**Hand-over after the customer visit: micro ducted quadcopter for inspection**

The customer is a building-inspection firm. Its crews look above suspended ceilings and between pipes without opening them up, and it also rents equipment to facility managers. It wants a palm-sized quadcopter with ducted propellers and a camera, 300 a year.

- **Passage:** a gap 130 mm wide and 75 mm high, and no more than 190 mm long, all with antennas and leads.
- **Take-off mass:** 70 g is wanted. It must stay under 100 g, where registration begins.
- **Flight:** 3 minutes a pack at 38 W on average, the figure their charging plan rests on. Rotor speed is 55,000 rpm at most, from their safety file.
- **Supply:** two-cell lithium packs, 7.6 V. Their chargers take XT30 and three-pin JST XH plugs.
- **Picture:** live to their 5.8 GHz goggles at 25 mW, and recorded on a microSD card. The view must be adjustable by hand from level to 20° up.
- **Control:** 2.4 GHz. The motors must stop on command or when the signal is lost.
- **Knocks:** meeting a wall at 1 m/s, taken as 50 N on a duct or the nose; 8 N upward on a duct's edge in a bad landing; 10 N from a thumb on top.
- **Surroundings:** dry, dusty voids, 0 to 40 °C.
- **Repair:** pilots change a propeller, a duct or a motor on site with a small screwdriver and no soldering iron.
- **Cost:** works cost of 350 euros each, with no more than 5,000 euros of tooling in all, because the order is renewed year by year.

We have the usual small-series workshop, with machining, sheet work, printing and assembly. Outside suppliers cover mouldings, castings, composites, circuit boards, springs, rubber, coatings and catalogue electronics.

---

## What the gap and the scales ask for

The 130 mm gap limits the propellers, and the mass decides whether they can lift the craft. Bought parts come to about 53 g, 17 g of it battery. With frame, boards and wires I expect 83 g. That is under 100 g but over the 70 g wanted.

The knocks size the frame. At 1 m/s the craft carries ½ × 0.083 × 1² = 0.04 J, so a 50 N peak means stopping in about 1.7 mm. Some give is useful.

## Propellers between two limits

A bought 40 mm four-blade propeller should lift about 38 g at 55,000 rpm, or 152 g for four. This is an estimate to be tested; for strength I take 0.7 N a rotor, nearly twice as much. The front ducts stand 30 mm apart, because the camera's holder, 23 mm wide, stands between them.

| Choice | Taken | Alternative, and why it loses |
|---|---|---|
| Propeller | 40 mm | 31 mm lifts 152 × (31/40)⁴ = 55 g at the speed limit, less than the craft weighs. 50 mm makes it 30 + 2 × 53 = 136 mm wide |
| Motor mount | in the guard | With arms on the plate, the tip gap depends on two separate parts |
| Battery | under the plate | On the roof the body is at least 49 mm high instead of 47, since the motors hang below the plate anyway |
| Guard | aluminium 7075 | An equally stiff nylon band is 0.6 × ∛(71/1.7) = 2.1 mm thick and a quarter heavier |
| Plates | glass-epoxy | Equally stiff carbon saves about 4 g, which still misses 70 g and costs more |

## Can the motor hold a hover?

The motor is a direct-drive 1103 outrunner on its own ball bearings, and it gives 0.95 mN m per ampere above 0.35 A of idling. At 2.5 A lasting that is 2.0 mN m; at 3.5 A it is 3.0 mN m, which the propeller takes at 55,000 rpm.

Hovering at 83 g needs 3.0 × 83/152 = 1.6 mN m at 55,000 × √(83/152) = 40,600 rpm, inside the lasting torque. Shaft power is 4 × 7 W. With about 3 W lost in each motor and 4 W for electronics, the craft draws some 44 W. At 70 g the same sum gives 38 W, so the mass and power targets stand or fall together.

## A guard that carries its motor

Each guard is one piece: a band 43 mm outside with a 0.6 mm wall, three spokes and a hub. The blade tips reach 20.04 mm radius in a 20.9 mm bore, a gap of 0.86 mm set by a single turned part.

The motor seat hangs 6.3 mm below the band's foot. This puts the blade tips 3.6 to 5.0 mm above the foot, inside a band only 5.5 mm high. With the seat level with the foot, the band would have to be about 12 mm high. Lugs and spokes are symmetrical, so one guard fits all four corners.

## Plate, battery and boards as one stack

The bottom plate carries everything. Its underside is 17 mm above the ground. Saddle floor, pad, battery and band take 1.5 + 1.5 + 12 + 1.5 = 16.5 mm, and the saddles' corners reach 0.5 mm further as feet.

Three boards stand on M2 nylon screws at 20 × 20 mm. Nylon has a seventh of steel's density.

- **Motor driver, lowest:** nearest the motor plugs and the power lead.
- **Flight controller, middle:** on silicone grommets, joined to the driver only by a loose eight-wire harness, because the rotors shake its motion sensor at about 680 Hz in a hover. Screwed down hard, it would get that shaking directly.
- **Recorder, top:** its card slides out to the left.

The screws end 23.4 mm above the plate, so 25 mm posts leave 1.6 mm under the top plate.

The camera pivots on two M2 side screws, which also clamp it. A ledge stops it level, and the top plate's notch stops it at about 25°. The bottom plate's nose stands 2.5 mm ahead of the level lens, and still 1.7 mm at the worst tilt.

## Making 300 without tools to pay off

Every 3,000 euros of tooling adds 10 euros to each craft in the first year. That rules out moulds for the small plastic parts.

| Piece | Material | Process | What it asks of the shape |
|---|---|---|---|
| Bottom and top plate | FR4, 1.6 and 0.8 mm | routed | flat, with rounded inside corners |
| Guard | aluminium 7075-T6 | turned, windows milled, anodised | one dish profile; window corners of 1.2 mm radius or more |
| Posts | aluminium 6061-T6 | cut from bar, faced, drilled and tapped | the same at both ends |
| Cradle, saddles | PA12 | powder printed | walls of 1 mm or more |
| Driver, controller | FR4, 0.8 mm | etched, reflowed | a driver outline that clears the guards; the controller lies above them |
| Pads, tapes | rubber, foam | die cut | plain rounded blocks |

Motors, propellers, camera, recorder, radios, battery, connectors and the printed warning label are bought.

## Wires that come apart

Three wires from each motor run under the guard and plate to a keyed plug, which goes up through a window into the driver board. The battery covers the windows, so it comes off first. The controller's three rear sockets have four, five and three pins, so no two of their leads can be swapped. The XT30 pair is the only main switch and is parted for carrying.

## Order of work

1. Screw motors into guards, and guards to the plate.
2. Build the stack upward from the driver, pushing in the motor plugs from below.
3. Fit the rear saddle, radios, camera and front saddle. The front saddle shares the cradle's two screws.
4. Fit the posts, the top plate with its warning label on and the video antenna's lead through its grommet, then the propellers, pads and battery.

To change a guard with its motor, the pilot takes off the battery, pulls one plug and undoes three screws. Three more free the motor.

## Against the brief

- **Passage:** met; 116 mm wide, 64 mm high and 166 mm long over the antennas.
- **Mass:** under 100 g met at about 83 g, 70 g missed.
- **38 W:** missed by estimate, at 44 W. I see no cheap way to shed the 13 g, so I ask the buyer: will a craft over 70 g do, and can the charging plan take 2.2 Wh a flight instead of 1.9?
- **3 minutes:** to be tested. It takes 2.2 of the pack's 2.66 Wh, which leaves little reserve.
- **55,000 rpm:** to be tested on a full battery; the driver's cap is 50,000.
- **7.6 V and charger plugs:** met; the two-cell 7.6 V pack has an XT30 and a three-pin JST XH plug.
- **Picture:** 5.8 GHz at 25 mW and microSD met; tilt met, level to 25°. A strip of tape holds the card and must be peeled each time.
- **Control:** 2.4 GHz met; stopping on command or lost signal to be tested.
- **50 N on duct or nose:** to be tested. The 0.6 mm band may dent between spokes, and would then have to be thicker.
- **8 N on a duct's edge:** to be tested. I estimate 115 MPa in the bottom plate against some 415.
- **10 N on top:** to be tested. Even with clamped ends the top plate would sink over 2 mm, so it comes to rest on the stack screws, whose tips its edge and slots leave only partly covered. The plate must be widened and its slots moved so that it covers them.
- **Dust and temperature:** to be tested. The motors have open vents and the boards are uncovered.
- **Repair:** met for duct and motor, with six screws and one plug and without soldering; spare motors are supplied with their plugs on. The propeller is to be tested: it grips its shaft with about 35 N and must come off inside the band with the small screwdriver. If it won't, its fit must be eased.
- **Cost:** not costed; the 350 euros a craft and the 5,000 euros of tooling must both be worked out from suppliers' prices and our own workshop hours before release. Glass-epoxy plates, one guard for four places, printed small parts and catalogue electronics serve it.

Other weak spots, of which the third needs a measurement before release:

- The guards are open above, and the propeller hubs stand 0.7 mm over the bands. A finger can reach the blades, from below too, and be cut. Grilles that cost a tenth of the lift would already bring 3 minutes to about 2.5 of the pack's 2.66 Wh. Instead every craft, rented ones too, carries a yellow warning label, 30 × 14 mm, on its top plate, repeated in its handbook: never launch or catch it by hand, stop the motors before touching it, and part the XT30 pair before working on it. A label stops no finger, so this hazard stays open: I ask the buyer whether the craft must have grilles, and a larger pack to fly with them.
- The nose protects the lens only from obstacles that reach down to plate height. Against higher ones it needs a bow in front of the camera, which isn't in the model yet.
- For seconds at 55,000 rpm, the motor plugs would carry 2.9 A against a rating of 2.5 A, and the XT30 pair 4 × 3.5 + 0.5 = 14.5 A against 15 A. The driver is therefore set to cap the rotors at 50,000 rpm: each motor then draws 3.0 A instead of 3.5, the plugs carry 2.5 A and the XT30 pair 12.5 A, and the lift is still 126 g. That leaves the plugs nothing to spare, so their current must be measured at the cap, and the cap lowered if it is over 2.5 A.

To the buyer: the model that follows doesn't reach 70 g or 38 W. I need your answer on weight, charging and grilles, and the motor plugs' current measured at the cap, before any craft is released.

design.py (build123d, millimetres) builds the pieces and their assembly, and ends with product, the parts list, where each made piece names the folder of its shop programs. Its other words: bodies: what moves as one, the first standing still; joins: how the copies of a body hold; joints: a tree, each at 0 in the pose drawn; holds_by: the pair that keeps a setting, or hand, or load; stops: copies that meet at the end of a range; cables: drawn only; order: each copy with the way it comes from, and how far; show: about six seconds of the product at work; yearly: how many are made in a year; spec: the ratings, loads, sizes and flows of such a product; drives: what moves each axis; balances: it walks, flies, swims or balances. Part 1 of 2:

FILE: design.py
"""Micro inspection quadcopter with four ring guards. X runs from nose to tail, +Y is the craft's right side."""
import math

from build123d import *


# ---- Layout
ROW, FRONT_Y, REAR_Y = 27.3, 36.5, 31
REAR_TURN = 20  # the rear guards are turned toward the nose
BOTTOM_T, TOP_T = 1.6, 0.8
UNDER = 17  # underside of the bottom plate, over the feet
DECK = UNDER + BOTTOM_T
POST_D, POST_L = 3.5, 25
POST_THREAD, POST_BORE = 5, 1.6  # the core hole runs right through
FRONT_POST, REAR_POST = (-42.3, 12.6), 52.7
POSTS = [FRONT_POST, (FRONT_POST[0], -FRONT_POST[1]), (REAR_POST, 0)]
ROOF = DECK + POST_L
M2_CLEAR, M2_SINK, M14_CLEAR = 2.2, 3.8, 1.6
# name, x, y, where the guard's middle lug points, turning sense from above, blade angle, side of the motor lead
ROTORS = [("rear right", ROW, REAR_Y, -90 - REAR_TURN, -1, 33, -1), ("front right", -ROW, FRONT_Y, -90, 1, 0, 1),
          ("front left", -ROW, -FRONT_Y, 90, -1, 56, -1), ("rear left", ROW, -REAR_Y, 90 + REAR_TURN, 1, 56, 1)]

# ---- Guard: z = 0 is the face that lies on the bottom plate
RING_D, RING_BORE, RING_H, RING_EDGE = 43, 41.8, 5.5, 0.15
FLANGE_R, SHELF_R, SHELF_T = 20.2, 16.3, 1.5
LUG_CIRCLE, LUG_R, LUG_ANGLES = 18.8, 1.5, (-60, 0, 60)
SPOKES, SPOKE_W, SPOKE_BLEND, WINDOW_R = 3, 1.2, 3, 1.2
HUB_R, HUB_TOP, HUB_SEAT, HUB_FOOT = 5.6, -5.9, -6.3, -7.5
SEAT_D, CLIP_HOLE = 9.7, 3.6

# ---- Motor 1103, bought balanced, 9 slots, 12 poles, 10000 rpm/V: z = 0 is the foot of its base
MOTOR_Z = DECK + HUB_SEAT
MOTOR_PCD, MOTOR_THREAD = 6.6, 1.4  # the three-hole foot of whoop motors
BASE_D, BASE_T, BASE_H, SHOULDER_D, TUBE_D = 9.6, 2, 6.6, 5.1, 4.8
STATOR_D, STATOR_Z, STATOR_H, SLOTS, YOKE_R, TOOTH_W, COIL, AIR_GAP = 11, 3, 3, 9, 3.1, 0.9, 0.6, 0.15
LEAD_R, LEAD_Z, LEAD_ANGLE, MOTOR_WIRE = 5.7, 1.6, 60, 0.9
BELL_D, FLUX_BORE, FLUX_Z = 13.5, 12.8, 2.9
BELL_Z, RIM_Z, RIM_TOP, CROWN_D, CROWN_Z, BOSS_D, BOSS_Z = 6.9, 7.5, 7.8, 11.8, 8.2, 3.6, 8.7
VENTS, VENT_D, VENT_PCD = 6, 2.7, 7.6
SHAFT_D, SHAFT_L, CLIP_D, CLIP_T, SHAFT_PLAY = 1.5, 14.5, 2.9, 0.5, 0.05
SHAFT_FOOT = -2.2  # stands 0.2 proud of the screw heads, so that it is backed while a propeller is pushed on

# ---- Propeller, bought, 40 mm, four blades: z = 0 is the foot of its hub
BLADES, PROP_HUB_D, PROP_HUB_H, BLADE_Z, BLADE_EDGE = 4, 4.2, 3.8, 1.9, 0.15
PROP_BORE = 1.49  # a push fit of about 35 N on the 1.5 shaft
# radius, leading edge, trailing edge, blade angle, thickness
BLADE_ROWS = [(1.2, 1.1, -1.1, 34, 1.0), (3.5, 2.1, -2.2, 32, 0.9), (6, 2.8, -3.1, 28, 0.8), (9, 3.1, -3.5, 24, 0.7),
              (12.5, 3.0, -3.4, 21, 0.6), (16, 2.7, -3.0, 18, 0.5), (19.9, 2.3, -2.4, 15, 0.4)]

# ---- Plates
EAR_R, CUTOUT_R, EAR_BLEND = 2.3, 19.9, 1
HOOK_X, HOOK_Y, HOOK_NECK, HOOK_SLOT = -2.75, 17.9, 3.5, 2.2
NOSE_WINDOW = [(-49.8, 0, 2), (-44.2, -9.2, 2), (-36.5, -9.2, 1.5), (-36.5, 9.2, 1.5), (-44.2, 9.2, 2)]
TAIL_WINDOW = [(30, 4.5, 1), (43.5, 4.5, 1), (39, 11.8, 1.2), (30, 8.8, 1)]
PLUG_WINDOW = (7.8, 12.6, 1.5)  # length, width, corner
LIGHT_WINDOWS = [(0, 14, 22, 4), (-29.5, 8, 4.4, 1.8), (27, 8, 4.4, 1.8)]  # x, length, width, corner
CHEEK_HOLE, CHEEK_HOLE_D = (-37.3, 14.2), 3.5
STRAP_SLOT, STRAP_SLOT_L, STRAP_SLOT_W = (-15.2, 9.1), 13.2, 2.2
TOP_WINDOW = [(9, -4.4, 0.8), (27.8, -1.2, 0.9), (27.8, 1.2, 0.9), (9, 4.4, 0.8)]
NOTCH_X, NOTCH_R = -36.3, 10
GROMMET_X, GROMMET_HOLE, GROMMET_D, GROMMET_BORE, GROMMET_LIP = 45.3, 5.5, 8, 2.5, 1.3
LABEL_X, LABEL_L, LABEL_W, LABEL_T = -17, 30, 14, 0.1  # the blade warning, between the strap slots

# ---- Board stack, M2 on the 20 x 20 pattern
STACK = 20
STACK_HOLES = [(x * STACK / 2, y * STACK / 2) for x in (-1, 1) for y in (-1, 1)]
BOARD_T, STANDOFF, SHORT_SPACER, LONG_SPACER, SPACER_D = 0.8, 4, 4, 5, 5
DAMPER_D, DAMPER_HOLE, DAMPER_BORE, DAMPER_LIP, DAMPER_SQUEEZE = 5.5, 4, 3, 1.6, 0.25
DAMPER_SLEEVE = BOARD_T + 2 * DAMPER_LIP  # takes the nut's clamp past the grommet and fixes its squeeze
DRIVER_Z = DECK + STANDOFF
SLEEVE_Z = DRIVER_Z + BOARD_T + LONG_SPACER
CONTROLLER_Z = SLEEVE_Z + DAMPER_LIP
RECORDER_Z = SLEEVE_Z + DAMPER_SLEEVE + SHORT_SPACER
DRIVER_HALF = [(21, 9.5, 1), (15.5, 11.6, 1), (10.5, 15.5, 1), (-13, 15.5, 1), (-21, 10, 1)]  # clears the rings
CONTROLLER_HALF = [(19.3, 12.6, 1), (13, 15.5, 1), (-18, 15.5, 2)]
PHASE_X, PHASE_Y, PHASE_PITCH, PHASE_HOLE = 16, 3.9, 1.25, 0.6  # the motors' sockets, Hirose DF13, 3 pins
PHASE_SOCKET, PHASE_ASIDE, PHASE_WALL, PHASE_PLUG_OUT = (5.4, 3.4, 3.6), 0.5, 0.5, 1.7
POWER_X, POWER_Y, POWER_HOLE = 1.6, 13.4, 1.4
CAP_D, CAP_L, CAP_END, CAP_Y, CAP_Z, CAP_PITCH, CAP_LEG, CAP_HOLE = 6.3, 11, 3.6, 19.3, 7, 2.5, 0.5, 0.8
CAP_PINS = [(CAP_END + 1.4 + k * CAP_PITCH, 14) for k in range(2)]  # in line along X, so that each leg is bent in a plane of its own
HARNESS_Y, HARNESS_WAYS, HARNESS_SLACK, SIGNAL_WIRE = -14.8, 8, 2, 0.6  # JST SH, 8 pins at 1.0
HARNESS_W = HARNESS_WAYS + 2
SOCKET_X, SOCKET_L, SOCKET_H, PLUG_OUT = 18.5, 4.3, 2.9, 2  # JST SH, pins at 1.0
SOCKET_YS, SOCKET_WAYS = (-7.9, 0.5, 8.4), (4, 5, 3)  # recorder, transmitter, receiver: each has its own pin count, so that no two leads can be swapped
SOCKET_W, TRANSMITTER_SOCKET_W, RECEIVER_SOCKET_W = (ways + 2 for ways in SOCKET_WAYS)
BUZZER_AT, BUZZER_W, BUZZER_H = (-14.6, -4.3), 4, 2
PLUG_GRIP = 0.03  # the plug's side ribs
RECORDER_W, RECORDER_T, RECORDER_WIDE_HOLES = 38, 1.2, 30.5
RECORDER_TOP = RECORDER_Z + RECORDER_T
SIDE_SOCKETS, SIDE_SOCKET_W, SIDE_SOCKET_Y = (-9, -1.1, 7.1), 7.2, 18.6
RECORDER_PADS = [(17.2, y) for y in (11.4, 13.4, 15.4, 17.4, -13.4, -15.4)]
CAMERA_SOCKET_AT, CAMERA_SOCKET_W, CAMERA_LEAD = (-14.5, 1), 8, 1.2  # JST SH, 6 pins at 1.0
CARD_X, CARD_MOUTH, CARD_END, HOLDER_W, HOLDER_L, HOLDER_H = -0.6, -16, -19.6, 12.8, 12, 1.5  # microSD, 11 x 15
KEEPER_X, KEEPER_W, KEEPER_T = 0.4, 8.4, 0.3

# ---- Camera: its origin is the pivot, and it looks along -X
PIVOT_X, PIVOT_H, TILT, TILT_MOST = -30, 14, 10, 25
CAMERA_W, CAMERA_H, CAMERA_FRONT, CAMERA_BACK = 19, 16, 4, 5  # the 19 mm micro camera width
CAMERA_THREAD = 4.6
HOLDER_D, HOLDER_END, NECK_D, NECK_END, LENS_D, LENS_END, GLASS_D = 14.4, 14, 12, 15.5, 14, 19.5, 10
CRADLE_L, CRADLE_FLOOR, CHEEK_T, CHEEK_R, CRADLE_SCREW_Y, CRADLE_BOSS_H, INSERT_D, INSERT_L = 10, 1.6, 2, 3.5, 5.5, 4, 3, 3

# ---- Radio boards, battery and plugs
TAPE_T, TAPE_L, TAPE_W = 1, 9, 8
VTX_X, VTX_Y, VTX_SIZE, RX_X, RX_SIZE = 36, -1.5, (16, 14, 3.5), 37.75, (19.5, 12, 3)
VTX_Z = DECK + TAPE_T
RX_Z = VTX_Z + VTX_SIZE[2] + TAPE_T
COAX_D, TIE_Z = 1.1, DECK + 12
VIDEO_COAX = [(30, -7, VTX_Z + VTX_SIZE[2]), (31, -5.8, DECK + 12.5), (35.5, -2.4, DECK + 16.5), (41, -0.4, DECK + 18.3), (GROMMET_X - 0.7, 0, DECK + 22.6), (GROMMET_X, 0, ROOF + TOP_T / 2),
              (GROMMET_X + 1, 0, ROOF + 2.8), (50, -0.6, ROOF + 5.6), (56, -2, ROOF + 6.7)]
DIPOLE = [(65, -4, ROOF + 9), (78, -5.4, ROOF + 13), (84, -6, ROOF + 15), (87.7, -4.2, ROOF + 16), (90, -2, ROOF + 17)]
RX_COAX = [(RX_X + RX_SIZE[0] / 2, -3.6, RX_Z + 1.5), (50.5, -2.9, TIE_Z - 2.5), (REAR_POST, -2.4, TIE_Z), (56, -1.5, TIE_Z + 3), (61.3, 0, TIE_Z + 6), (73, 3.5, ROOF - 0.7)]
RX_WHIP = [(72.5, 3.4, ROOF - 1), (86, 7, ROOF + 6), (95.5, 9, ROOF + 11), (104.5, 10.5, ROOF + 15), (108.5, 13.5, ROOF + 17), (113.5, 15.5, ROOF + 20)]
BATTERY_X, BATTERY_L, BATTERY_W, BATTERY_H, BATTERY_R = HOOK_X, 58, 17, 12, 2  # centred under its band
BAND_D, PAD_T, PAD_L, PAD_W, PAD_R, PAD_X = 1.5, 1.5, 5, 15, 1.5, 0.5  # each pad covers its saddle's screws
SADDLE_T, SADDLE_WALL, SADDLE_REACH, SADDLE_RIB, SADDLE_FOOT, SADDLE_LEAD_IN, END_PLAY, SIDE_PLAY = 1.5, 1, 3.6, 4.5, 3, 0.3, 0.6, 0.25
SADDLE_XS = (PIVOT_X, 2 * BATTERY_X - PIVOT_X)  # the front saddle shares the cradle's screws
SADDLE_SCREWS = [(x, side * CRADLE_SCREW_Y) for x in SADDLE_XS for side in (-1, 1)]
BATTERY_Z = UNDER - SADDLE_T - PAD_T - BATTERY_H
XT30_W, XT30_H, XT30_PITCH, XT30_PIN, XT30_NOSE, CUP_L = 10.2, 5.2, 5, 2, 5.5, 2  # XT30 plug
CRAFT_PLUG, BATTERY_PLUG, BALANCE_PLUG = (9, 39.3, -28, 20), (84.5, 3, 48, 50), (71.3, 9.3, 38, 0)  # x, y, heading, roll
SLEEVE_L, BALANCE_H, BALANCE_PITCH = 11, 4, 2.5  # JST XH, 3 pins
SHORT_SLEEVE_L, POWER_WIRE, BEAD_W, BEAD_L, BEAD_H = 3, 1.8, 7, 6.5, 3.6

ON_FLOOR = (Align.CENTER, Align.CENTER, Align.MIN)
HANGING = (Align.CENTER, Align.CENTER, Align.MAX)


def polar(r, angle, centre=(0, 0)):
    return centre[0] + r * math.cos(math.radians(angle)), centre[1] + r * math.sin(math.radians(angle))


def belt(circles):
    """The face inside a line drawn taut, anticlockwise, along circles (x, y, r); a negative r is a hollow curve."""
    def heading(a, b):
        lean = (b[2] - a[2]) / math.dist(a[:2], b[:2])
        return math.degrees(math.atan2(b[1] - a[1], b[0] - a[0]) - math.asin(round(lean) if abs(lean) > 1 - 1e-9 else lean))

    edges = []
    for before, here, after in zip(circles[-1:] + circles, circles, circles[1:] + circles[:1]):
        come, go, sense = heading(before, here), heading(here, after), math.copysign(1, here[2])
        middle = come + sense * (sense * (go - come) % 360) / 2
        start, via, end = (polar(here[2], a - 90, here) for a in (come, middle, go))
        edges.append(Edge.make_three_point_arc(start, via, end))
        if math.dist(end, onward := polar(after[2], go - 90, after)) > 1e-5:
            edges.append(Edge.make_line(end, onward))
    return Face(Wire(edges))


def corner(before, here, after):
    """The circle that rounds the corner (x, y, r) between its two neighbours."""
    a, b = ((Vector(p[:2]) - Vector(here[:2])).normalized() for p in (before, after))
    centre = Vector(here[:2]) + (a + b).normalized() * here[2] / math.sin(math.acos(a.dot(b)) / 2)
    return centre.X, centre.Y, math.copysign(here[2], b.cross(a).Z)


def rounded(points):
    return belt([corner(*three) for three in zip(points[-1:] + points, points, points[1:] + points[:1])])


def both_sides(half):
    return half + [(x, -y, r) for x, y, r in reversed(half) if y]


def spread(r_one, r_two, apart):
    """The angle at a centre between two points at those radii that lie so far apart."""
    return math.degrees(math.acos((r_one ** 2 + r_two ** 2 - apart ** 2) / (2 * r_one * r_two)))


def lug_points(rotor):
    return [polar(LUG_CIRCLE, rotor[3] + angle, rotor[1:3]) for angle in LUG_ANGLES]


def ears(rotor):
    """The plate's edge along one guard: three ears with the ring's cut-out between them."""
    centre, blend_r = rotor[1:3], CUTOUT_R - EAR_BLEND
    aside, chain = spread(LUG_CIRCLE, blend_r, EAR_R + EAR_BLEND), []
    for angle in (rotor[3] + a for a in reversed(LUG_ANGLES)):
        chain += [(*centre, -CUTOUT_R), (*polar(blend_r, angle + aside, centre), -EAR_BLEND), (*polar(LUG_CIRCLE, angle, centre), EAR_R), (*polar(blend_r, angle - aside, centre), -EAR_BLEND)]
    return chain[2:-1]


def guard_window(start, with_lug):
    """The opening between the spoke at that angle and the next."""
    pitch, blend_r, root_r = 360 / SPOKES, FLANGE_R - SPOKE_BLEND, HUB_R + WINDOW_R
    outer = math.degrees(math.asin((SPOKE_W / 2 + SPOKE_BLEND) / blend_r))
    inner = math.degrees(math.asin((SPOKE_W / 2 + WINDOW_R) / root_r))
    middle, aside = start + pitch / 2, spread(LUG_CIRCLE, FLANGE_R - WINDOW_R, LUG_R + WINDOW_R)
    lug = [(*polar(FLANGE_R - WINDOW_R, middle - aside), WINDOW_R), (*polar(LUG_CIRCLE, middle), -LUG_R), (*polar(FLANGE_R - WINDOW_R, middle + aside), WINDOW_R), (0, 0, FLANGE_R)]
    return belt([(*polar(root_r, start + inner), WINDOW_R), (*polar(blend_r, start + outer), SPOKE_BLEND), (0, 0, FLANGE_R), *lug * with_lug,
                 (*polar(blend_r, start + pitch - outer), SPOKE_BLEND), (*polar(root_r, start + pitch - inner), WINDOW_R), (0, 0, -HUB_R)])


def blade_point(row, y, lift):
    """A point of a blade's section, so far above its flat underside."""
    r, lead, trail, angle, _ = row
    return Vector(r, y, BLADE_Z - BLADE_EDGE / 2 + (y - (lead + trail) / 2) * math.tan(math.radians(angle)) + lift)


def blade_section(row):
    _, lead, trail, angle, thick = row
    back = [blade_point(row, lead, BLADE_EDGE), blade_point(row, (lead + trail) / 2, thick / math.cos(math.radians(angle))), blade_point(row, trail, BLADE_EDGE)]
    under = [back[2], blade_point(row, trail, 0), blade_point(row, lead, 0), back[0]]
    return Face(Wire([Edge.make_three_point_arc(*back), *(Edge.make_line(a, b) for a, b in zip(under, under[1:]))]))


def wire_through(points, d, start=None):
    path = Edge.make_spline([Vector(p) for p in points], tangents=[Vector(start), Vector(points[-1]) - Vector(points[-2])] if start else None)
    return Solid.sweep(Face(Wire.make_circle(d / 2, Plane(path @ 0, z_dir=path % 0))), path)


def along(a, b):
    return Plane(a, z_dir=Vector(b) - Vector(a))


# ---------------------------------------------------------------- Frame

def make_bottom_plate():
    slot_r, slot_x = HOOK_SLOT / 2, (HOOK_NECK + HOOK_SLOT) / 2
    hook = [(2, HOOK_Y + 0.4, -1.5), (HOOK_X + slot_x, HOOK_Y, -slot_r), (HOOK_X + 2.5, HOOK_Y + 2.5, 1.4),
            (HOOK_X - 2.5, HOOK_Y + 2.5, 1.4), (HOOK_X - slot_x, HOOK_Y, -slot_r), (-7.2, HOOK_Y + 0.4, -1.5)]
    edge = [(REAR_POST, 0, 3.4), (48.2, 8.6, -4), *ears(ROTORS[0]), *hook, *ears(ROTORS[1]), (-63.5, 17, -17.5), (-48.3, 0, 4)]
    with BuildPart() as plate:
        with BuildSketch():
            add(belt(both_sides(edge)))
            add([rounded(NOSE_WINDOW), rounded(TAIL_WINDOW), rounded([(x, -y, r) for x, y, r in reversed(TAIL_WINDOW)])], mode=Mode.SUBTRACT)
            with GridLocations(2 * PHASE_X, 0, 2, 1):
                RectangleRounded(*PLUG_WINDOW, mode=Mode.SUBTRACT)
            for x, *size in LIGHT_WINDOWS:
                with Locations((x, 0)):
                    RectangleRounded(*size, mode=Mode.SUBTRACT)
        extrude(amount=BOTTOM_T)
        with Locations(*POSTS, *STACK_HOLES, *SADDLE_SCREWS):
            Hole(M2_CLEAR / 2)
        with Locations(*(p for rotor in ROTORS for p in lug_points(rotor))):
            Hole(M14_CLEAR / 2)
        with Locations(CHEEK_HOLE, (CHEEK_HOLE[0], -CHEEK_HOLE[1])):
            Hole(CHEEK_HOLE_D / 2)
    return plate.part


def make_top_plate():
    line = [(REAR_POST, 2), (52.3, 6.2, 1), (31, 3.9, 60), (3, 12.2, 130), (FRONT_POST[0], 15.5)]
    edge = [(REAR_POST, 0, 2.6), *(corner(*three) for three in zip(line, line[1:], line[2:])), (*FRONT_POST, 2.9), (NOTCH_X - NOTCH_R, 0, -NOTCH_R)]
    with BuildPart() as plate:
        with BuildSketch():
            add(belt(both_sides(edge)))
            add(rounded(TOP_WINDOW), mode=Mode.SUBTRACT)
            with Locations(STRAP_SLOT, (STRAP_SLOT[0], -STRAP_SLOT[1])):
                SlotOverall(STRAP_SLOT_L, STRAP_SLOT_W, mode=Mode.SUBTRACT)
        extrude(amount=TOP_T)
        with Locations(*POSTS):
            Hole(M2_CLEAR / 2)
        with Locations((GROMMET_X, 0)):
            Hole(GROMMET_HOLE / 2)
    return plate.part


def make_post():
    with BuildPart() as post:
        Cylinder(POST_D / 2, POST_L, align=ON_FLOOR)
        chamfer(post.edges().filter_by(GeomType.CIRCLE), 0.15)
        for end in (Plane.XY.offset(POST_L), Plane((0, 0, 0), z_dir=(0, 0, -1))):
            with Locations(end):
                Hole(1, POST_THREAD)  # M2
        Hole(POST_BORE / 2)
    return post.part


def make_guard():
    with BuildPart() as guard:
        with BuildSketch(Plane.XZ):
            Polygon((CLIP_HOLE / 2, HUB_FOOT), (HUB_R, HUB_FOOT), (SHELF_R, 0), (RING_D / 2, 0), (RING_D / 2, RING_H), (RING_BORE / 2, RING_H), (RING_BORE / 2, SHELF_T),
                    (SHELF_R, SHELF_T), (HUB_R, HUB_TOP), (SEAT_D / 2, HUB_TOP), (SEAT_D / 2, HUB_SEAT), (CLIP_HOLE / 2, HUB_SEAT), align=None)
        revolve(axis=Axis.Z)
        chamfer([e for e in guard.edges().filter_by(GeomType.CIRCLE) if abs(e.radius - RING_D / 2) < 0.01], RING_EDGE)
        with BuildSketch():
            add([guard_window(k * 360 / SPOKES, k != 1) for k in range(SPOKES)])
        extrude(amount=-HUB_FOOT + 1, both=True, mode=Mode.SUBTRACT)
        with PolarLocations(MOTOR_PCD / 2, 3):
            Hole(M14_CLEAR / 2)
        with Locations(*(polar(LUG_CIRCLE, angle) for angle in LUG_ANGLES)):
            Hole(MOTOR_THREAD / 2)  # M1.4
    return guard.part


def make_camera_cradle():
    half = CAMERA_W / 2
    with BuildPart() as cradle:
        with BuildSketch(Plane.XZ):
            Polygon((-CRADLE_L / 2, 0), (CRADLE_L / 2, 0), (CHEEK_R, PIVOT_H), (-CHEEK_R, PIVOT_H), align=None)
            with Locations((0, PIVOT_H)):
                Circle(CHEEK_R)
                Circle(M2_CLEAR / 2, mode=Mode.SUBTRACT)
        extrude(amount=half + CHEEK_T, both=True)
        with Locations((0, 0, CRADLE_FLOOR)):
            Box(2 * CRADLE_L, CAMERA_W, 2 * PIVOT_H, align=ON_FLOOR, mode=Mode.SUBTRACT)
        with Locations((-3.4, 0, 0)):
            Box(1.6, 6, PIVOT_H - CAMERA_H / 2, align=ON_FLOOR)  # the ledge that stops the camera level
        with GridLocations(0, 2 * CRADLE_SCREW_Y, 1, 2):
            Cylinder(INSERT_D + 0.2, CRADLE_BOSS_H, align=ON_FLOOR)
            Cylinder(INSERT_D / 2, CRADLE_BOSS_H, align=ON_FLOOR, mode=Mode.SUBTRACT)
    return cradle.part


def make_battery_saddle():
    """Boxes in one end of the battery, which lies toward +X; its two corners reach past the band as feet. z = 0 is the bottom plate's underside."""
    end, side = BATTERY_X - BATTERY_L / 2 - END_PLAY - PIVOT_X, BATTERY_W / 2 + SIDE_PLAY
    back, foot = end - SADDLE_WALL, side + SADDLE_WALL - SADDLE_FOOT
    with BuildPart() as saddle:
        with BuildSketch(Plane.XZ):
            Polygon((back, 0), (back, -UNDER), (back + SADDLE_FOOT, -UNDER), (SADDLE_REACH, -SADDLE_RIB), (SADDLE_REACH, 0), align=None)
        extrude(amount=side + SADDLE_WALL, both=True)
        with Locations((end, 0, -SADDLE_T)):
            Box(BATTERY_L, 2 * side, UNDER, align=(Align.MIN, Align.CENTER, Align.MAX), mode=Mode.SUBTRACT)
        chamfer([e for e in saddle.edges().group_by(Axis.Z)[0] if abs(e.center().X - end) < 0.01 or abs(abs(e.center().Y) - side) < 0.01], SADDLE_LEAD_IN)
        with BuildSketch(Plane.YZ):  # the leads leave through this arch
            add(rounded([(foot + 0.3, -UNDER - 2, 1), (foot - 1.5, -SADDLE_RIB, 2), (1.5 - foot, -SADDLE_RIB, 2), (-foot - 0.3, -UNDER - 2, 1)]))
        extrude(amount=back - 1, mode=Mode.SUBTRACT)
        with Locations(Plane((0, 0, -SADDLE_T), x_dir=(1, 0, 0), z_dir=(0, 0, -1))), GridLocations(0, 2 * CRADLE_SCREW_Y, 1, 2):
            CounterSinkHole(M2_CLEAR / 2 + 0.1, M2_SINK / 2, SADDLE_T, 90)
    return saddle.part


# ---------------------------------------------------------------- Drive

def make_motor_base():
    # Its two ball bearings are not drawn
    with BuildPart() as base:
        with BuildSketch(Plane.XZ):
            Polygon((0, 0), (BASE_D / 2, 0), (BASE_D / 2, BASE_T), (SHOULDER_D / 2, BASE_T), (SHOULDER_D / 2, STATOR_Z), (TUBE_D / 2, STATOR_Z), (TUBE_D / 2, BASE_H), (0, BASE_H), align=None)
        revolve(axis=Axis.Z)
        chamfer(base.faces().sort_by(Axis.Z)[0].edges(), 0.15)
        Hole((SHAFT_D + SHAFT_PLAY) / 2)
        with PolarLocations(MOTOR_PCD / 2, 3):
            Hole(MOTOR_THREAD / 2)  # M1.4
    return base.part


def make_stator_core():
    with BuildPart() as core:
        with BuildSketch(Plane.XY.offset(STATOR_Z)):
            Circle(STATOR_D / 2)
            Circle(STATOR_D / 2 - 0.4, mode=Mode.SUBTRACT)
            with PolarLocations(STATOR_D / 2, SLOTS, start_angle=180 / SLOTS):
                Rectangle(2, 0.8, mode=Mode.SUBTRACT)
            with PolarLocations(4, SLOTS):
                Rectangle(2.5, TOOTH_W)
            Circle(YOKE_R)
            Circle(TUBE_D / 2, mode=Mode.SUBTRACT)
        extrude(amount=STATOR_H)
    return core.part


def make_stator_winding():
    with BuildPart() as winding:
        with BuildSketch(Plane.YZ.offset(YOKE_R + 0.2)):
            with Locations((0, STATOR_Z + STATOR_H / 2)):
                RectangleRounded(TOOTH_W + 2 * COIL, STATOR_H + 2 * COIL, COIL)
                Rectangle(TOOTH_W, STATOR_H, mode=Mode.SUBTRACT)
        coil = extrude(amount=1.6, mode=Mode.PRIVATE)
        with PolarLocations(0, SLOTS):
            add(coil)
        with BuildSketch(Plane.XY.offset(STATOR_Z - COIL + 0.1)):  # links between the coils
            Circle(5.2)
            Circle(4.6, mode=Mode.SUBTRACT)
        extrude(amount=0.3)
        with Locations((LEAD_R, 0, LEAD_Z - 0.5)):  # the three phase ends, sleeved
            Box(0.8, 3, 1.55, align=(Align.MAX, Align.CENTER, Align.MIN))
    return winding.part


def make_flux_ring():
    # Its twelve magnets are drawn as one band
    magnets = STATOR_D / 2 + AIR_GAP
    with BuildPart() as ring:
        with BuildSketch(Plane.XZ):
            Polygon((FLUX_BORE / 2, FLUX_Z), (BELL_D / 2, FLUX_Z), (BELL_D / 2, RIM_Z), (FLUX_BORE / 2, RIM_Z), (FLUX_BORE / 2, STATOR_Z + STATOR_H),
                    (magnets, STATOR_Z + STATOR_H), (magnets, STATOR_Z), (FLUX_BORE / 2, STATOR_Z), align=None)
        revolve(axis=Axis.Z)
    return ring.part


def make_bell():
    with BuildPart() as bell:
        with BuildSketch(Plane.XZ):
            Polygon((0, BELL_Z), (FLUX_BORE / 2, BELL_Z), (FLUX_BORE / 2, RIM_Z), (BELL_D / 2, RIM_Z), (BELL_D / 2, RIM_TOP), (CROWN_D / 2, CROWN_Z),
                    (BOSS_D / 2 + 0.3, CROWN_Z), (BOSS_D / 2, CROWN_Z + 0.3), (BOSS_D / 2, BOSS_Z), (0, BOSS_Z), align=None)
        revolve(axis=Axis.Z)
        Hole(SHAFT_D / 2)
        with PolarLocations(VENT_PCD / 2, VENTS):
            Hole(VENT_D / 2)
    return bell.part


def make_motor_shaft():
    # Its clip and shims are drawn as collars
    with BuildPart() as shaft:
        with Locations((0, 0, SHAFT_FOOT)):
            Cylinder(SHAFT_D / 2, SHAFT_L, align=ON_FLOOR)
        chamfer(shaft.edges().filter_by(GeomType.CIRCLE), 0.2)
        with Locations((0, 0, -SHAFT_PLAY)):
            Cylinder(CLIP_D / 2, CLIP_T, align=HANGING)
        with Locations((0, 0, BELL_Z)):
            Cylinder(CLIP_D / 2, BELL_Z - BASE_H - SHAFT_PLAY, align=HANGING)
    return shaft.part


def make_sleeve(outside, bore, length):
    with BuildPart() as sleeve:
        Cylinder(outside / 2, length, align=ON_FLOOR)
        Hole(bore / 2)
    return sleeve.part


def make_propeller_ccw():
    with BuildPart() as propeller:
        blade = loft([blade_section(row) for row in BLADE_ROWS], mode=Mode.PRIVATE)
        with BuildSketch(Plane.XZ):
            Polygon((0, 0), (PROP_HUB_D / 2 + 0.1, 0), (PROP_HUB_D / 2, PROP_HUB_H - 0.4), (PROP_HUB_D / 2 - 0.4, PROP_HUB_H), (0, PROP_HUB_H), align=None)
        revolve(axis=Axis.Z)
        with PolarLocations(0, BLADES):
            add(blade)
        Hole(PROP_BORE / 2)
        Cone(PROP_BORE / 2 + 0.3, PROP_BORE / 2 - 0.1, 0.4, align=ON_FLOOR, mode=Mode.SUBTRACT)
    return propeller.part


def make_propeller_cw():
    with BuildPart() as propeller:
        add(make_propeller_ccw())
        mirror(about=Plane.XZ, mode=Mode.REPLACE)
    return propeller.part


# ---------------------------------------------------------------- Electrics

def phase_holes():
    return [(math.copysign(PHASE_X, x) + k * PHASE_PITCH, math.copysign(PHASE_Y, y)) for _, x, y, *_ in ROTORS for k in (-1, 0, 1)]


def make_driver_board():
    with BuildPart() as board:
        with BuildSketch():
            add(rounded(both_sides(DRIVER_HALF)))
        extrude(amount=BOARD_T)
        for places, d in ((STACK_HOLES, M2_CLEAR), (phase_holes(), PHASE_HOLE), (CAP_PINS, CAP_HOLE), ([(-POWER_X, POWER_Y), (POWER_X, POWER_Y)], POWER_HOLE)):
            with Locations(*places):
                Hole(d / 2)
    return board.part


def make_flight_controller():
    with BuildPart() as board:
        with BuildSketch():
            add(rounded(both_sides(CONTROLLER_HALF)))
        extrude(amount=BOARD_T)
        with Locations(*STACK_HOLES):
            Hole(DAMPER_HOLE / 2)
    return board.part


def make_capacitor():
    """Lies along X beside the stack, with one leg above the other; z = 0 is the driver board's underside."""
    with BuildPart() as can:
        with Locations((CAP_END, CAP_Y, CAP_Z)):
            Cylinder(CAP_D / 2, CAP_L, rotation=(0, -90, 0), align=ON_FLOOR)
        fillet(can.edges().filter_by(GeomType.CIRCLE), 0.5)
        for (x, y), z in zip(CAP_PINS, (CAP_Z - CAP_PITCH / 2, CAP_Z + CAP_PITCH / 2)):  # the lower leg is plus, and takes the nearer hole
            with BuildLine() as leg:
                FilletPolyline((CAP_END - 0.5, CAP_Y, z), (x, CAP_Y, z), (x, y, BOARD_T + 1.5), (x, y, -0.5), radius=0.6)
            with BuildSketch(Plane.YZ.offset(CAP_END - 0.5)):
                with Locations((CAP_Y, z)):
                    Circle(CAP_LEG / 2)
            sweep(path=leg.line)
    return can.part


def make_lead_relief():
    """A bead of adhesive over the power wires and under the capacitor; z = 0 is the driver board's top face."""
    with BuildPart() as bead:
        with Locations((0, POWER_Y + 0.6, 0)):
            Box(BEAD_W, BEAD_L, BEAD_H, align=(Align.CENTER, Align.MIN, Align.MIN))
        fillet(bead.edges().filter_by(Plane.XY).group_by(Axis.Z)[-1] + bead.edges().filter_by(Axis.Z), 0.8)
        with BuildSketch(Plane.XZ):
            with Locations((-POWER_X, POWER_WIRE / 2), (POWER_X, POWER_WIRE / 2)):
                RectangleRounded(POWER_WIRE, POWER_WIRE + 0.1, 0.6)
        extrude(amount=-2 * POWER_Y, mode=Mode.SUBTRACT)
        with Locations((0, CAP_Y, CAP_Z - BOARD_T)):
            Cylinder(CAP_D / 2, CAP_L, rotation=(0, 90, 0), mode=Mode.SUBTRACT)
    return bead.part


def make_motor_socket():
    """Stands on z = 0 with its pins in a row along X and its mouth up; a slot in one wall keys the plug."""
    length, width, high = PHASE_SOCKET
    with BuildPart() as socket:
        with Locations((0, PHASE_ASIDE, 0)):
            Box(length, width, high, align=ON_FLOOR)
        with Locations((0, PHASE_ASIDE, PHASE_WALL)):
            Box(length - 2 * PHASE_WALL, width - 2 * PHASE_WALL, high, align=ON_FLOOR, mode=Mode.SUBTRACT)
            Box(1.2, width, high, align=(Align.CENTER, Align.MIN, Align.MIN), mode=Mode.SUBTRACT)
        with GridLocations(PHASE_PITCH, 0, 3, 1):
            Cylinder(0.2, BOARD_T + 0.8, align=HANGING)
    return socket.part


def make_motor_plug():
    length, width, high = PHASE_SOCKET
    with BuildPart() as plug:
        with Locations((0, PHASE_ASIDE, high)):
            Box(length, width, PHASE_PLUG_OUT, align=ON_FLOOR)
            Box(length - 2 * PHASE_WALL + PLUG_GRIP, width - 2 * PHASE_WALL, high - PHASE_WALL - 0.2, align=HANGING)
            Box(1, width / 2, high - PHASE_WALL - 0.2, align=(Align.CENTER, Align.MIN, Align.MAX))
    return plug.part


def make_buzzer():
    with BuildPart() as buzzer:
        Box(BUZZER_W, BUZZER_W, BUZZER_H, align=ON_FLOOR)
        chamfer(buzzer.edges().filter_by(Axis.Z), 0.3)
        with Locations((0, 0, BUZZER_H)):
            Hole(0.4, 0.6)
    return buzzer.part


def make_socket(width=SOCKET_W):
    """Its mouth is at x = 0 and faces +X."""
    with BuildPart() as socket:
        Box(SOCKET_L, width, SOCKET_H, align=(Align.MAX, Align.CENTER, Align.MIN))
        with Locations((0, 0, 0.5)):
            Box(3, width - 1, 1.9, align=(Align.MAX, Align.CENTER, Align.MIN), mode=Mode.SUBTRACT)
        with Locations((-SOCKET_L, 0, 0)), GridLocations(0, 1, 1, round(width) - 2):  # solder tails
            Box(0.7, 0.3, 0.3, align=(Align.MAX, Align.CENTER, Align.MIN))
    return socket.part


def make_signal_plug(width=SOCKET_W):
    with BuildPart() as plug:
        with Locations((0, 0, 0.5)):
            Box(3, width - 1 + PLUG_GRIP, 1.9, align=(Align.MAX, Align.CENTER, Align.MIN))
        with Locations((0, 0, 0.2)):
            Box(PLUG_OUT, width - 1, 2.6, align=(Align.MIN, Align.CENTER, Align.MIN))
    return plug.part


def make_grommet(outside, neck, bore, lip, sheet):
    """z = 0 is the underside of the sheet that it sits in."""
    with BuildPart() as grommet:
        with Locations((0, 0, -lip), (0, 0, sheet)):
            Cylinder(outside / 2, lip, align=ON_FLOOR)
        rims = grommet.edges().filter_by(GeomType.CIRCLE).sort_by(Axis.Z)
        fillet([rims[0], rims[-1]], outside / 10)
        Cylinder(neck / 2, sheet, align=ON_FLOOR)
        Hole(bore / 2)
    return grommet.part


def make_antenna_grommet():
    with BuildPart() as grommet:
        add(make_grommet(GROMMET_D, GROMMET_HOLE, GROMMET_BORE, GROMMET_LIP, TOP_T))
        with BuildSketch(Plane.XY.offset(TOP_T / 2)):  # the membrane grips the coaxial lead
            Circle(GROMMET_BORE / 2)
            Circle(0.9 * COAX_D / 2, mode=Mode.SUBTRACT)
        extrude(amount=0.3, both=True)
    return grommet.part


def make_recorder_board():
    with BuildPart() as board:
        with BuildSketch():
            RectangleRounded(RECORDER_W, RECORDER_W, 1.5)
            with Locations(*STACK_HOLES):
                Circle(M2_CLEAR / 2, mode=Mode.SUBTRACT)
            with Locations(*((-RECORDER_WIDE_HOLES / 2, y * RECORDER_WIDE_HOLES / 2) for y in (-1, 1))):
                Circle(1.5, mode=Mode.SUBTRACT)
        extrude(amount=RECORDER_T)
        # memory, converter and coils above, with rows of chip parts between them; the video processor below
        for x, y, length, width, high in ((-1, 4, 12, 9, 1), (11.5, 0, 5, 6, 1), (14, 15.6, 3, 3, 1.6), (12.5, -16, 3, 3, 1.6),
                                          (8.2, -15.5, 1.6, 3.2, 1.2), (-11, -16, 3, 3, 0.9), (15.7, 7, 2, 1.2, 1), (15.7, 4.5, 2, 1.2, 1)):
            with Locations((x, y, RECORDER_T)):
                Box(length, width, high, align=ON_FLOOR)
        for x, y, count in ((15.8, -0.5, 5), (17.6, 0.5, 7), (14.4, 11.8, 3), (13.4, -12, 3)):
            with Locations((x, y, RECORDER_T)), GridLocations(0, 1, 1, count):
                Box(1, 0.5, 0.4, align=ON_FLOOR)
        Box(13, 13, 1.2, align=HANGING)
    return board.part


def make_block(length, width, high, radius=0):
    with BuildPart() as block:
        with BuildSketch():
            RectangleRounded(length, width, radius) if radius else Rectangle(length, width)
        extrude(amount=high)
    return block.part


def make_card_holder():
    with BuildPart() as holder:
        Box(HOLDER_W, HOLDER_L, HOLDER_H, align=(Align.CENTER, Align.MIN, Align.MIN))
        with Locations((0, 0, 0.4)):
            Box(11, 15 + CARD_END - CARD_MOUTH, 0.8, align=(Align.CENTER, Align.MIN, Align.MIN), mode=Mode.SUBTRACT)
    return holder.part


def make_card_keeper():
    """A strip of tape over the holder and round the card's end."""
    end = CARD_END - CARD_MOUTH
    with BuildPart() as keeper:
        with BuildSketch(Plane.YZ):
            Polygon((end - KEEPER_T, 0), (end, 0), (end, HOLDER_H), (8, HOLDER_H), (8, HOLDER_H + KEEPER_T), (end - KEEPER_T, HOLDER_H + KEEPER_T), align=None)
        extrude(amount=KEEPER_W / 2, both=True)
    return keeper.part


def make_camera():
    with BuildPart() as camera:
        with BuildSketch(Plane.YZ.offset(-CAMERA_FRONT)):
            RectangleRounded(CAMERA_W, CAMERA_H, 2)
        extrude(amount=CAMERA_FRONT + CAMERA_BACK)
        with BuildSketch():
            Polygon((0, 0), (0, HOLDER_D / 2), (-HOLDER_END + 3, HOLDER_D / 2), (-HOLDER_END + 3, HOLDER_D / 2 - 0.5), (-HOLDER_END + 2.5, HOLDER_D / 2 - 0.5), (-HOLDER_END + 2.5, HOLDER_D / 2),
                    (-HOLDER_END, HOLDER_D / 2), (-HOLDER_END, NECK_D / 2), (-NECK_END, NECK_D / 2), (-NECK_END, LENS_D / 2), (-LENS_END + 0.5, LENS_D / 2),
                    (-LENS_END, LENS_D / 2 - 0.5), (-LENS_END, GLASS_D / 2), (-LENS_END + 1, GLASS_D / 2), (-LENS_END + 1, 0), align=None)
        revolve(axis=Axis.X)
        with Locations(*(Plane((0, side * CAMERA_W / 2, 0), z_dir=(0, side, 0)) for side in (-1, 1))):
            Hole(1, CAMERA_THREAD)  # M2
    return camera.part


def make_lens_glass():
    with BuildPart() as glass:
        with BuildSketch():
            with BuildLine():
                Polyline((-LENS_END + 0.6, GLASS_D / 2), (-LENS_END + 1, GLASS_D / 2), (-LENS_END + 1, 0), (-LENS_END - 0.3, 0))
                TangentArc((-LENS_END - 0.3, 0), (-LENS_END + 0.6, GLASS_D / 2), tangent=(0, 1))
            make_face()
        revolve(axis=Axis.X)
    return glass.part


def make_sleeved_board(size):
    with BuildPart() as board:
        Box(*size, align=ON_FLOOR)
        fillet(board.edges().filter_by(Axis.X), 0.9)
    return board.part


def make_video_antenna():
    with BuildPart() as antenna:
        sleeve, whole = math.dist(*DIPOLE[:2]), math.dist(DIPOLE[0], DIPOLE[2])
        with BuildSketch(Plane(DIPOLE[0], x_dir=along(DIPOLE[0], DIPOLE[2]).x_dir, z_dir=-along(DIPOLE[0], DIPOLE[2]).y_dir)):
            Polygon((COAX_D / 2, 0), (1.6, 0), (2.3, 0.7), (2.3, sleeve - 0.5), (1.4, sleeve + 1.2), (1.4, whole), (0, whole), (0, sleeve), (COAX_D / 2, sleeve), align=None)
        revolve(axis=Axis(DIPOLE[0], Vector(DIPOLE[2]) - Vector(DIPOLE[0])))
    return antenna.part


def make_video_antenna_tip():
    with BuildPart() as tip:
        add(wire_through(DIPOLE[2:], 0.8, Vector(DIPOLE[2]) - Vector(DIPOLE[0])))
    return tip.part


def make_receiver_antenna():
    with BuildPart() as antenna:
        add(wire_through(RX_COAX, COAX_D, (1, 0, 0)))
        with Locations(along(*RX_WHIP[:2])):
            Cylinder(0.85, math.dist(*RX_WHIP[:2]), align=ON_FLOOR)
    return antenna.part


def make_receiver_antenna_tip():
    with BuildPart() as tip:
        add(wire_through(RX_WHIP[1:], 0.8, Vector(RX_WHIP[1]) - Vector(RX_WHIP[0])))
    return tip.part


def make_cable_tie():
    held = [(0, 0, POST_D / 2), (-1, -2.5, 0.6), (1, -2.2, 0.6)]
    with BuildPart() as tie:
        with BuildSketch():
            add(belt([(x, y, r + 0.5) for x, y, r in held]))
            with Locations((0, POST_D / 2 + 1.2)):
                Rectangle(2.4, 2.2)
            add(belt(held), mode=Mode.SUBTRACT)
        extrude(amount=0.8, both=True)
    return tie.part


def make_battery():
    with BuildPart() as battery:
        Box(BATTERY_L, BATTERY_W, BATTERY_H, align=ON_FLOOR)
        fillet(battery.edges().filter_by(Axis.X), BATTERY_R)
    return battery.part


def make_battery_band():
    r, reach, rise = BAND_D / 2, (HOOK_NECK + BAND_D) / 2, 52
    bend = BATTERY_W / 2 - BATTERY_R + (BATTERY_R + r) * math.tan(math.radians(rise / 2))
    strand = [(0, r), (bend, r), (HOOK_Y, r + (HOOK_Y - bend) * math.tan(math.radians(rise))), (HOOK_Y, DECK - BATTERY_Z + BAND_D + r)]
    with BuildPart() as band:
        with BuildLine() as path:
            FilletPolyline(*((reach, y, z) for y, z in strand), *((-reach, y, z) for y, z in reversed(strand)), radius=[BATTERY_R + r, 2, 0.9, 0.9, 2, BATTERY_R + r])
        with BuildSketch(Plane.XZ):
            with Locations((reach, r)):
                Circle(r)
        sweep(path=path.line)
        mirror(about=Plane.XZ)
    return band.part


def xt30_outline(shrink=0):
    w, h, key = XT30_W / 2 - shrink, XT30_H / 2 - shrink, 1.4
    return Face(Wire.make_polygon([(-w, -h), (w - key, -h), (w, key - h), (w, h - key), (w - key, h), (-w, h)]))


def make_power_plug(male):
    """XT30; its back is at x = 0 and its mouth faces +X."""
    body = 6
    with BuildPart() as plug:
        with BuildSketch(Plane.YZ):
            add(xt30_outline())
        extrude(amount=body + XT30_NOSE * male)
        with BuildSketch(Plane.YZ.offset(body)):
            add(xt30_outline(0.6))
            with GridLocations(XT30_PITCH, 0, 2, 1):
                Circle(XT30_PIN / 2, mode=Mode.SUBTRACT)
        extrude(amount=XT30_NOSE, mode=Mode.SUBTRACT if male else Mode.ADD)
        with BuildSketch(Plane.YZ):
            with GridLocations(XT30_PITCH, 0, 2, 1):
                Circle(XT30_PIN / 2)
        extrude(amount=-CUP_L)
    return plug.part


def make_balance_plug():
    with BuildPart() as plug:
        Box(7.5, 8.2, BALANCE_H, align=(Align.MIN, Align.CENTER, Align.CENTER))
        Box(1, 9.8, BALANCE_H, align=(Align.MIN, Align.CENTER, Align.CENTER))
        with Locations(Plane.YZ.offset(7.5)):
            with GridLocations(BALANCE_PITCH, 0, 3, 1):
                Box(1, 1, 10, mode=Mode.SUBTRACT)
    return plug.part


# ---------------------------------------------------------------- Fasteners

def make_screw(d, length, head_d, head_h):
    with BuildPart() as screw:
        Cylinder(head_d / 2, head_h, align=ON_FLOOR)
        fillet(screw.edges().sort_by(Axis.Z)[-1], 0.7 * head_h)
        Cylinder(d / 2, length, align=HANGING)
        chamfer(screw.edges().sort_by(Axis.Z)[0], 0.12 * d)
        with BuildSketch(Plane.XY.offset(head_h)):
            Rectangle(1.1 * d, 0.25 * d)
            Rectangle(0.25 * d, 1.1 * d)
        extrude(amount=-0.7 * head_h, mode=Mode.SUBTRACT)
    return screw.part


def make_sunk_screw(length):
    """M2; z = 0 is the top of its head."""
    with BuildPart() as screw:
        Cone(1, M2_SINK / 2, M2_SINK / 2 - 1, align=HANGING)
        Cylinder(1, length, align=HANGING)
        chamfer(screw.edges().sort_by(Axis.Z)[0], 0.24)
        with BuildSketch():
            Rectangle(1.9, 0.5)
            Rectangle(0.5, 1.9)
        extrude(amount=-0.7, mode=Mode.SUBTRACT)
    return screw.part


def make_insert():
    with BuildPart() as insert:
        Cylinder(INSERT_D / 2, INSERT_L, align=HANGING)
        Hole(1)
    return insert.part


def make_standoff():
    with BuildPart() as standoff:
        with BuildSketch():
            RegularPolygon(2, 6, major_radius=False)
            Circle(1, mode=Mode.SUBTRACT)
        extrude(amount=STANDOFF)
    return standoff.part


# ---------------------------------------------------------------- Places

FLIP = Rot(180, 0, 0)
GUARDS = [Pos(x, y, DECK) * Rot(0, 0, aim) for _, x, y, aim, *_ in ROTORS]
MOTORS = [Pos(x, y, MOTOR_Z) * Rot(0, 0, aim + side * LEAD_ANGLE - 60) for _, x, y, aim, _, _, side in ROTORS]
STATORS = [motor * Rot(0, 0, LEAD_ANGLE) for motor in MOTORS]
BELLS = [Pos(x, y, MOTOR_Z) * Rot(0, 0, blade) for _, x, y, _, _, blade, _ in ROTORS]
MOTOR_SOCKETS = [Pos(math.copysign(PHASE_X, x), math.copysign(PHASE_Y, y), DRIVER_Z) * Rot(0, 0, 180 * (y < 0)) * FLIP for _, x, y, *_ in ROTORS]
HARNESS_ENDS = [Pos(0, HARNESS_Y, DRIVER_Z + BOARD_T) * Rot(0, 0, -90), Pos(0, HARNESS_Y, CONTROLLER_Z) * Rot(0, 0, -90) * FLIP]
CAMERA_SOCKET = Pos(*CAMERA_SOCKET_AT, RECORDER_TOP) * Rot(0, 0, -90)
SADDLES = [Pos(x, 0, UNDER) * Rot(0, 0, turn) for x, turn in zip(SADDLE_XS, (0, 180))]
CAMERA = Pos(PIVOT_X, 0, DECK + PIVOT_H) * Rot(0, TILT, 0)
SOCKETS = [*(Pos(SOCKET_X, y, CONTROLLER_Z + BOARD_T) for y in SOCKET_YS), Pos(RECORDER_W / 2, SOCKET_YS[0], RECORDER_TOP)]
CRAFT_XT30, BATTERY_XT30, BALANCE_XH = (Pos(x, y, (polar(XT30_W, roll)[1] + polar(high, roll)[0]) / 2) * Rot(0, 0, heading) * Rot(roll, 0, 0)
                                        for (x, y, heading, roll), high in ((CRAFT_PLUG, XT30_H), (BATTERY_PLUG, XT30_H), (BALANCE_PLUG, BALANCE_H)))

if __name__ == "__main__":
    guard, post, base, core, winding = make_guard(), make_post(), make_motor_base(), make_stator_core(), make_stator_winding()
    flux_ring, bell, shaft, saddle = make_flux_ring(), make_bell(), make_motor_shaft(), make_battery_saddle()
    clockwise, anticlockwise = make_propeller_cw(), make_propeller_ccw()
    small_screw, frame_screw, long_screw, stack_screw = make_screw(MOTOR_THREAD, 3, 2.5, 0.8), *(make_screw(2, length, 4.5, 1.2) for length in (5, 6, 25))
    short_spacer, long_spacer = (make_sleeve(SPACER_D, M2_CLEAR, length) for length in (SHORT_SPACER, LONG_SPACER))
    damper, insert, standoff = make_grommet(DAMPER_D, DAMPER_HOLE, DAMPER_BORE, DAMPER_LIP + DAMPER_SQUEEZE, BOARD_T), make_insert(), make_standoff()
    damper_sleeve, sunk_screw = make_sleeve(DAMPER_BORE, 2.1, DAMPER_SLEEVE), make_sunk_screw(6)
    motor_socket, motor_plug, harness_socket, harness_plug = make_motor_socket(), make_motor_plug(), make_socket(HARNESS_W), make_signal_plug(HARNESS_W)
    socket, side_socket, plug, solder_pad = make_socket(), make_socket(SIDE_SOCKET_W), make_signal_plug(), make_block(2.6, 1.3, 0.3, 0.5)
    tape, pad = make_block(TAPE_L, TAPE_W, TAPE_T, PAD_R), make_block(PAD_L, PAD_W, PAD_T, PAD_R)
    heat_shrink, short_sleeve = (make_sleeve(2.7, XT30_PIN, length) for length in (SLEEVE_L, SHORT_SLEEVE_L))
    assembly = Compound(children=[
        Pos(0, 0, UNDER) * make_bottom_plate(),  # Bottom plate-1
        Pos(0, 0, ROOF) * make_top_plate(),  # Top plate-1
        *[Pos(x, y, DECK) * post for x, y in POSTS],  # Post
        *[Pos(x, y, UNDER) * FLIP * frame_screw for x, y in POSTS],  # Frame screw
        *[Pos(x, y, ROOF + TOP_T) * frame_screw for x, y in POSTS],  # Frame screw
        *[place * guard for place in GUARDS],  # Guard
        *[Pos(x, y, UNDER) * FLIP * small_screw for rotor in ROTORS for x, y in lug_points(rotor)],  # Guard screw
        *[place * base for place in MOTORS],  # Motor base
        *[place * Pos(*polar(MOTOR_PCD / 2, 120 * k), HUB_FOOT) * FLIP * small_screw for place in GUARDS for k in range(3)],  # Motor screw
        *[place * core for place in STATORS],  # Stator core
        *[place * winding for place in STATORS],  # Stator winding
        *[place * shaft for place in BELLS],  # Motor shaft
        *[place * bell for place in BELLS],  # Rotor bell
        *[place * flux_ring for place in BELLS],  # Rotor flux ring
        *[place * Pos(0, 0, BOSS_Z) * clockwise for place in BELLS[0::2]],  # Propeller CW
        *[place * Pos(0, 0, BOSS_Z) * anticlockwise for place in BELLS[1::2]],  # Propeller CCW
        *[Pos(x, y, UNDER) * FLIP * stack_screw for x, y in STACK_HOLES],  # Stack screw
        *[Pos(x, y, DECK) * Rot(0, 0, 30) * standoff for x, y in STACK_HOLES],  # Stack standoff
        *[Pos(x, y, DRIVER_Z + BOARD_T) * long_spacer for x, y in STACK_HOLES],  # Long spacer
        *[Pos(x, y, SLEEVE_Z) * damper_sleeve for x, y in STACK_HOLES],  # Damper sleeve
        *[Pos(x, y, RECORDER_Z - SHORT_SPACER) * short_spacer for x, y in STACK_HOLES],  # Short spacer
        *[Pos(x, y, CONTROLLER_Z) * damper for x, y in STACK_HOLES],  # Damper grommet
        *[Pos(x, y, RECORDER_TOP) * Rot(0, 0, 30) * standoff for x, y in STACK_HOLES],  # Stack nut
        Pos(0, 0, DRIVER_Z) * make_driver_board(),  # Motor driver board-1
        Pos(0, 0, DRIVER_Z) * make_capacitor(),  # Capacitor-1
        Pos(0, 0, DRIVER_Z + BOARD_T) * make_lead_relief(),  # Lead relief-1
        *[place * motor_socket for place in MOTOR_SOCKETS],  # Motor socket
        *[place * motor_plug for place in MOTOR_SOCKETS],  # Motor plug

        *[place * harness_socket for place in HARNESS_ENDS],  # Harness socket
        *[place * harness_plug for place in HARNESS_ENDS],  # Harness plug
        Pos(0, 0, CONTROLLER_Z) * make_flight_controller(),  # Flight controller board-1
        Pos(*BUZZER_AT, CONTROLLER_Z + BOARD_T) * make_buzzer(),  # Buzzer-1
        SOCKETS[0] * socket,  # Signal socket-1
        *[place * plug for place in (SOCKETS[0], SOCKETS[3])],  # Signal plug
        SOCKETS[1] * make_socket(TRANSMITTER_SOCKET_W),  # Transmitter socket-1
        SOCKETS[1] * make_signal_plug(TRANSMITTER_SOCKET_W),  # Transmitter plug-1
        SOCKETS[2] * make_socket(RECEIVER_SOCKET_W),  # Receiver socket-1
        SOCKETS[2] * make_signal_plug(RECEIVER_SOCKET_W),  # Receiver plug-1
        Pos(0, 0, RECORDER_Z) * make_recorder_board(),  # Recorder board-1
        SOCKETS[3] * socket,  # Recorder video socket-1
        CAMERA_SOCKET * make_socket(CAMERA_SOCKET_W),  # Recorder camera socket-1
        CAMERA_SOCKET * make_signal_plug(CAMERA_SOCKET_W),  # Camera plug-1
        *[Pos(x, SIDE_SOCKET_Y, RECORDER_TOP) * Rot(0, 0, 90) * side_socket for x in SIDE_SOCKETS],  # Recorder side socket
        *[Pos(x, y, RECORDER_TOP) * solder_pad for x, y in RECORDER_PADS],  # Recorder pad
        Pos(CARD_X, CARD_MOUTH, RECORDER_TOP) * make_card_holder(),  # Card holder-1
        Pos(CARD_X, CARD_END + 7.5, RECORDER_TOP + 0.4) * make_block(11, 15, 0.8, 0.6),  # Memory card-1
        Pos(KEEPER_X, CARD_MOUTH, RECORDER_TOP) * make_card_keeper(),  # Card keeper-1
        Pos(PIVOT_X, 0, DECK) * make_camera_cradle(),  # Camera cradle-1
        *[Pos(PIVOT_X, side * CRADLE_SCREW_Y, DECK) * FLIP * insert for side in (-1, 1)],  # Cradle insert
        *[Pos(x, y, UNDER - SADDLE_T) * FLIP * sunk_screw for x, y in SADDLE_SCREWS[:2]],  # Cradle screw
        CAMERA * make_camera(),  # Camera-1
        CAMERA * make_lens_glass(),  # Lens glass-1
        *[CAMERA * Pos(0, side * (CAMERA_W / 2 + CHEEK_T), 0) * Rot(-90 * side, 0, 0) * long_screw for side in (-1, 1)],  # Camera screw
        *[Pos(VTX_X, 0, z - TAPE_T) * tape for z in (VTX_Z, RX_Z)],  # Foam tape
        Pos(VTX_X, VTX_Y, VTX_Z) * make_sleeved_board(VTX_SIZE),  # Video transmitter-1
        Pos(RX_X, 0, RX_Z) * make_sleeved_board(RX_SIZE),  # Receiver-1
        Pos(GROMMET_X, 0, ROOF) * make_antenna_grommet(),  # Antenna grommet-1
        Pos(LABEL_X, 0, ROOF + TOP_T) * make_block(LABEL_L, LABEL_W, LABEL_T, 1),  # Warning label-1
        make_video_antenna(),  # Video antenna-1
        make_video_antenna_tip(),  # Video antenna tip-1
        make_receiver_antenna(),  # Receiver antenna-1
        make_receiver_antenna_tip(),  # Receiver antenna tip-1
        Pos(REAR_POST, 0, TIE_Z) * make_cable_tie(),  # Cable tie-1
        *[place * saddle for place in SADDLES],  # Battery saddle
        *[Pos(x, y, UNDER - SADDLE_T) * FLIP * sunk_screw for x, y in SADDLE_SCREWS[2:]],  # Saddle screw
        *[Pos(x, y, DECK) * Rot(0, 0, 30) * standoff for x, y in SADDLE_SCREWS[2:]],  # Saddle nut
        *[place * Pos(PAD_X, 0, -SADDLE_T - PAD_T) * pad for place in SADDLES],  # Battery pad
        Pos(BATTERY_X, 0, BATTERY_Z) * make_battery(),  # Battery-1
        Pos(HOOK_X, 0, BATTERY_Z - BAND_D) * make_battery_band(),  # Battery band-1
        CRAFT_XT30 * make_power_plug(True),  # Power plug-1
        *[CRAFT_XT30 * Pos(0, side * XT30_PITCH / 2, 0) * Rot(0, -90, 0) * short_sleeve for side in (-1, 1)],  # Plug sleeve
        BATTERY_XT30 * make_power_plug(False),  # Battery plug-1
        BATTERY_XT30 * Pos(0, XT30_PITCH / 2, 0) * Rot(0, -90, 0) * heat_shrink,  # Black sleeve-1
        BATTERY_XT30 * Pos(0, -XT30_PITCH / 2, 0) * Rot(0, -90, 0) * heat_shrink,  # Red sleeve-1
        BALANCE_XH * make_balance_plug(),  # Balance plug-1
    ])


# ---------------------------------------------------------------- Cables

INSULATION = {"black": "#17181a", "red": "#d23a1c", "yellow": "#e0c020", "green": "#20a070"}


def at(place, x=0, y=0, z=0):
    return tuple((place * Pos(x, y, z)).position)


def cable(d, colour, points, start, end, first_body="frame"):
    """A cable through points; it leaves the first along start and reaches the last along end."""
    p = [Vector(q) for q in points]
    ways = [Vector(start), *((b - a).normalized() + (c - b).normalized() for a, b, c in zip(p, p[1:], p[2:])), Vector(end)]
    return {"d": d, "finish": INSULATION[colour] + " plastic", "through": [["frame" if k else first_body, [round(v, 2) for v in q], [round(v, 3) for v in way.normalized()]] for k, (q, way) in enumerate(zip(p, ways))]}
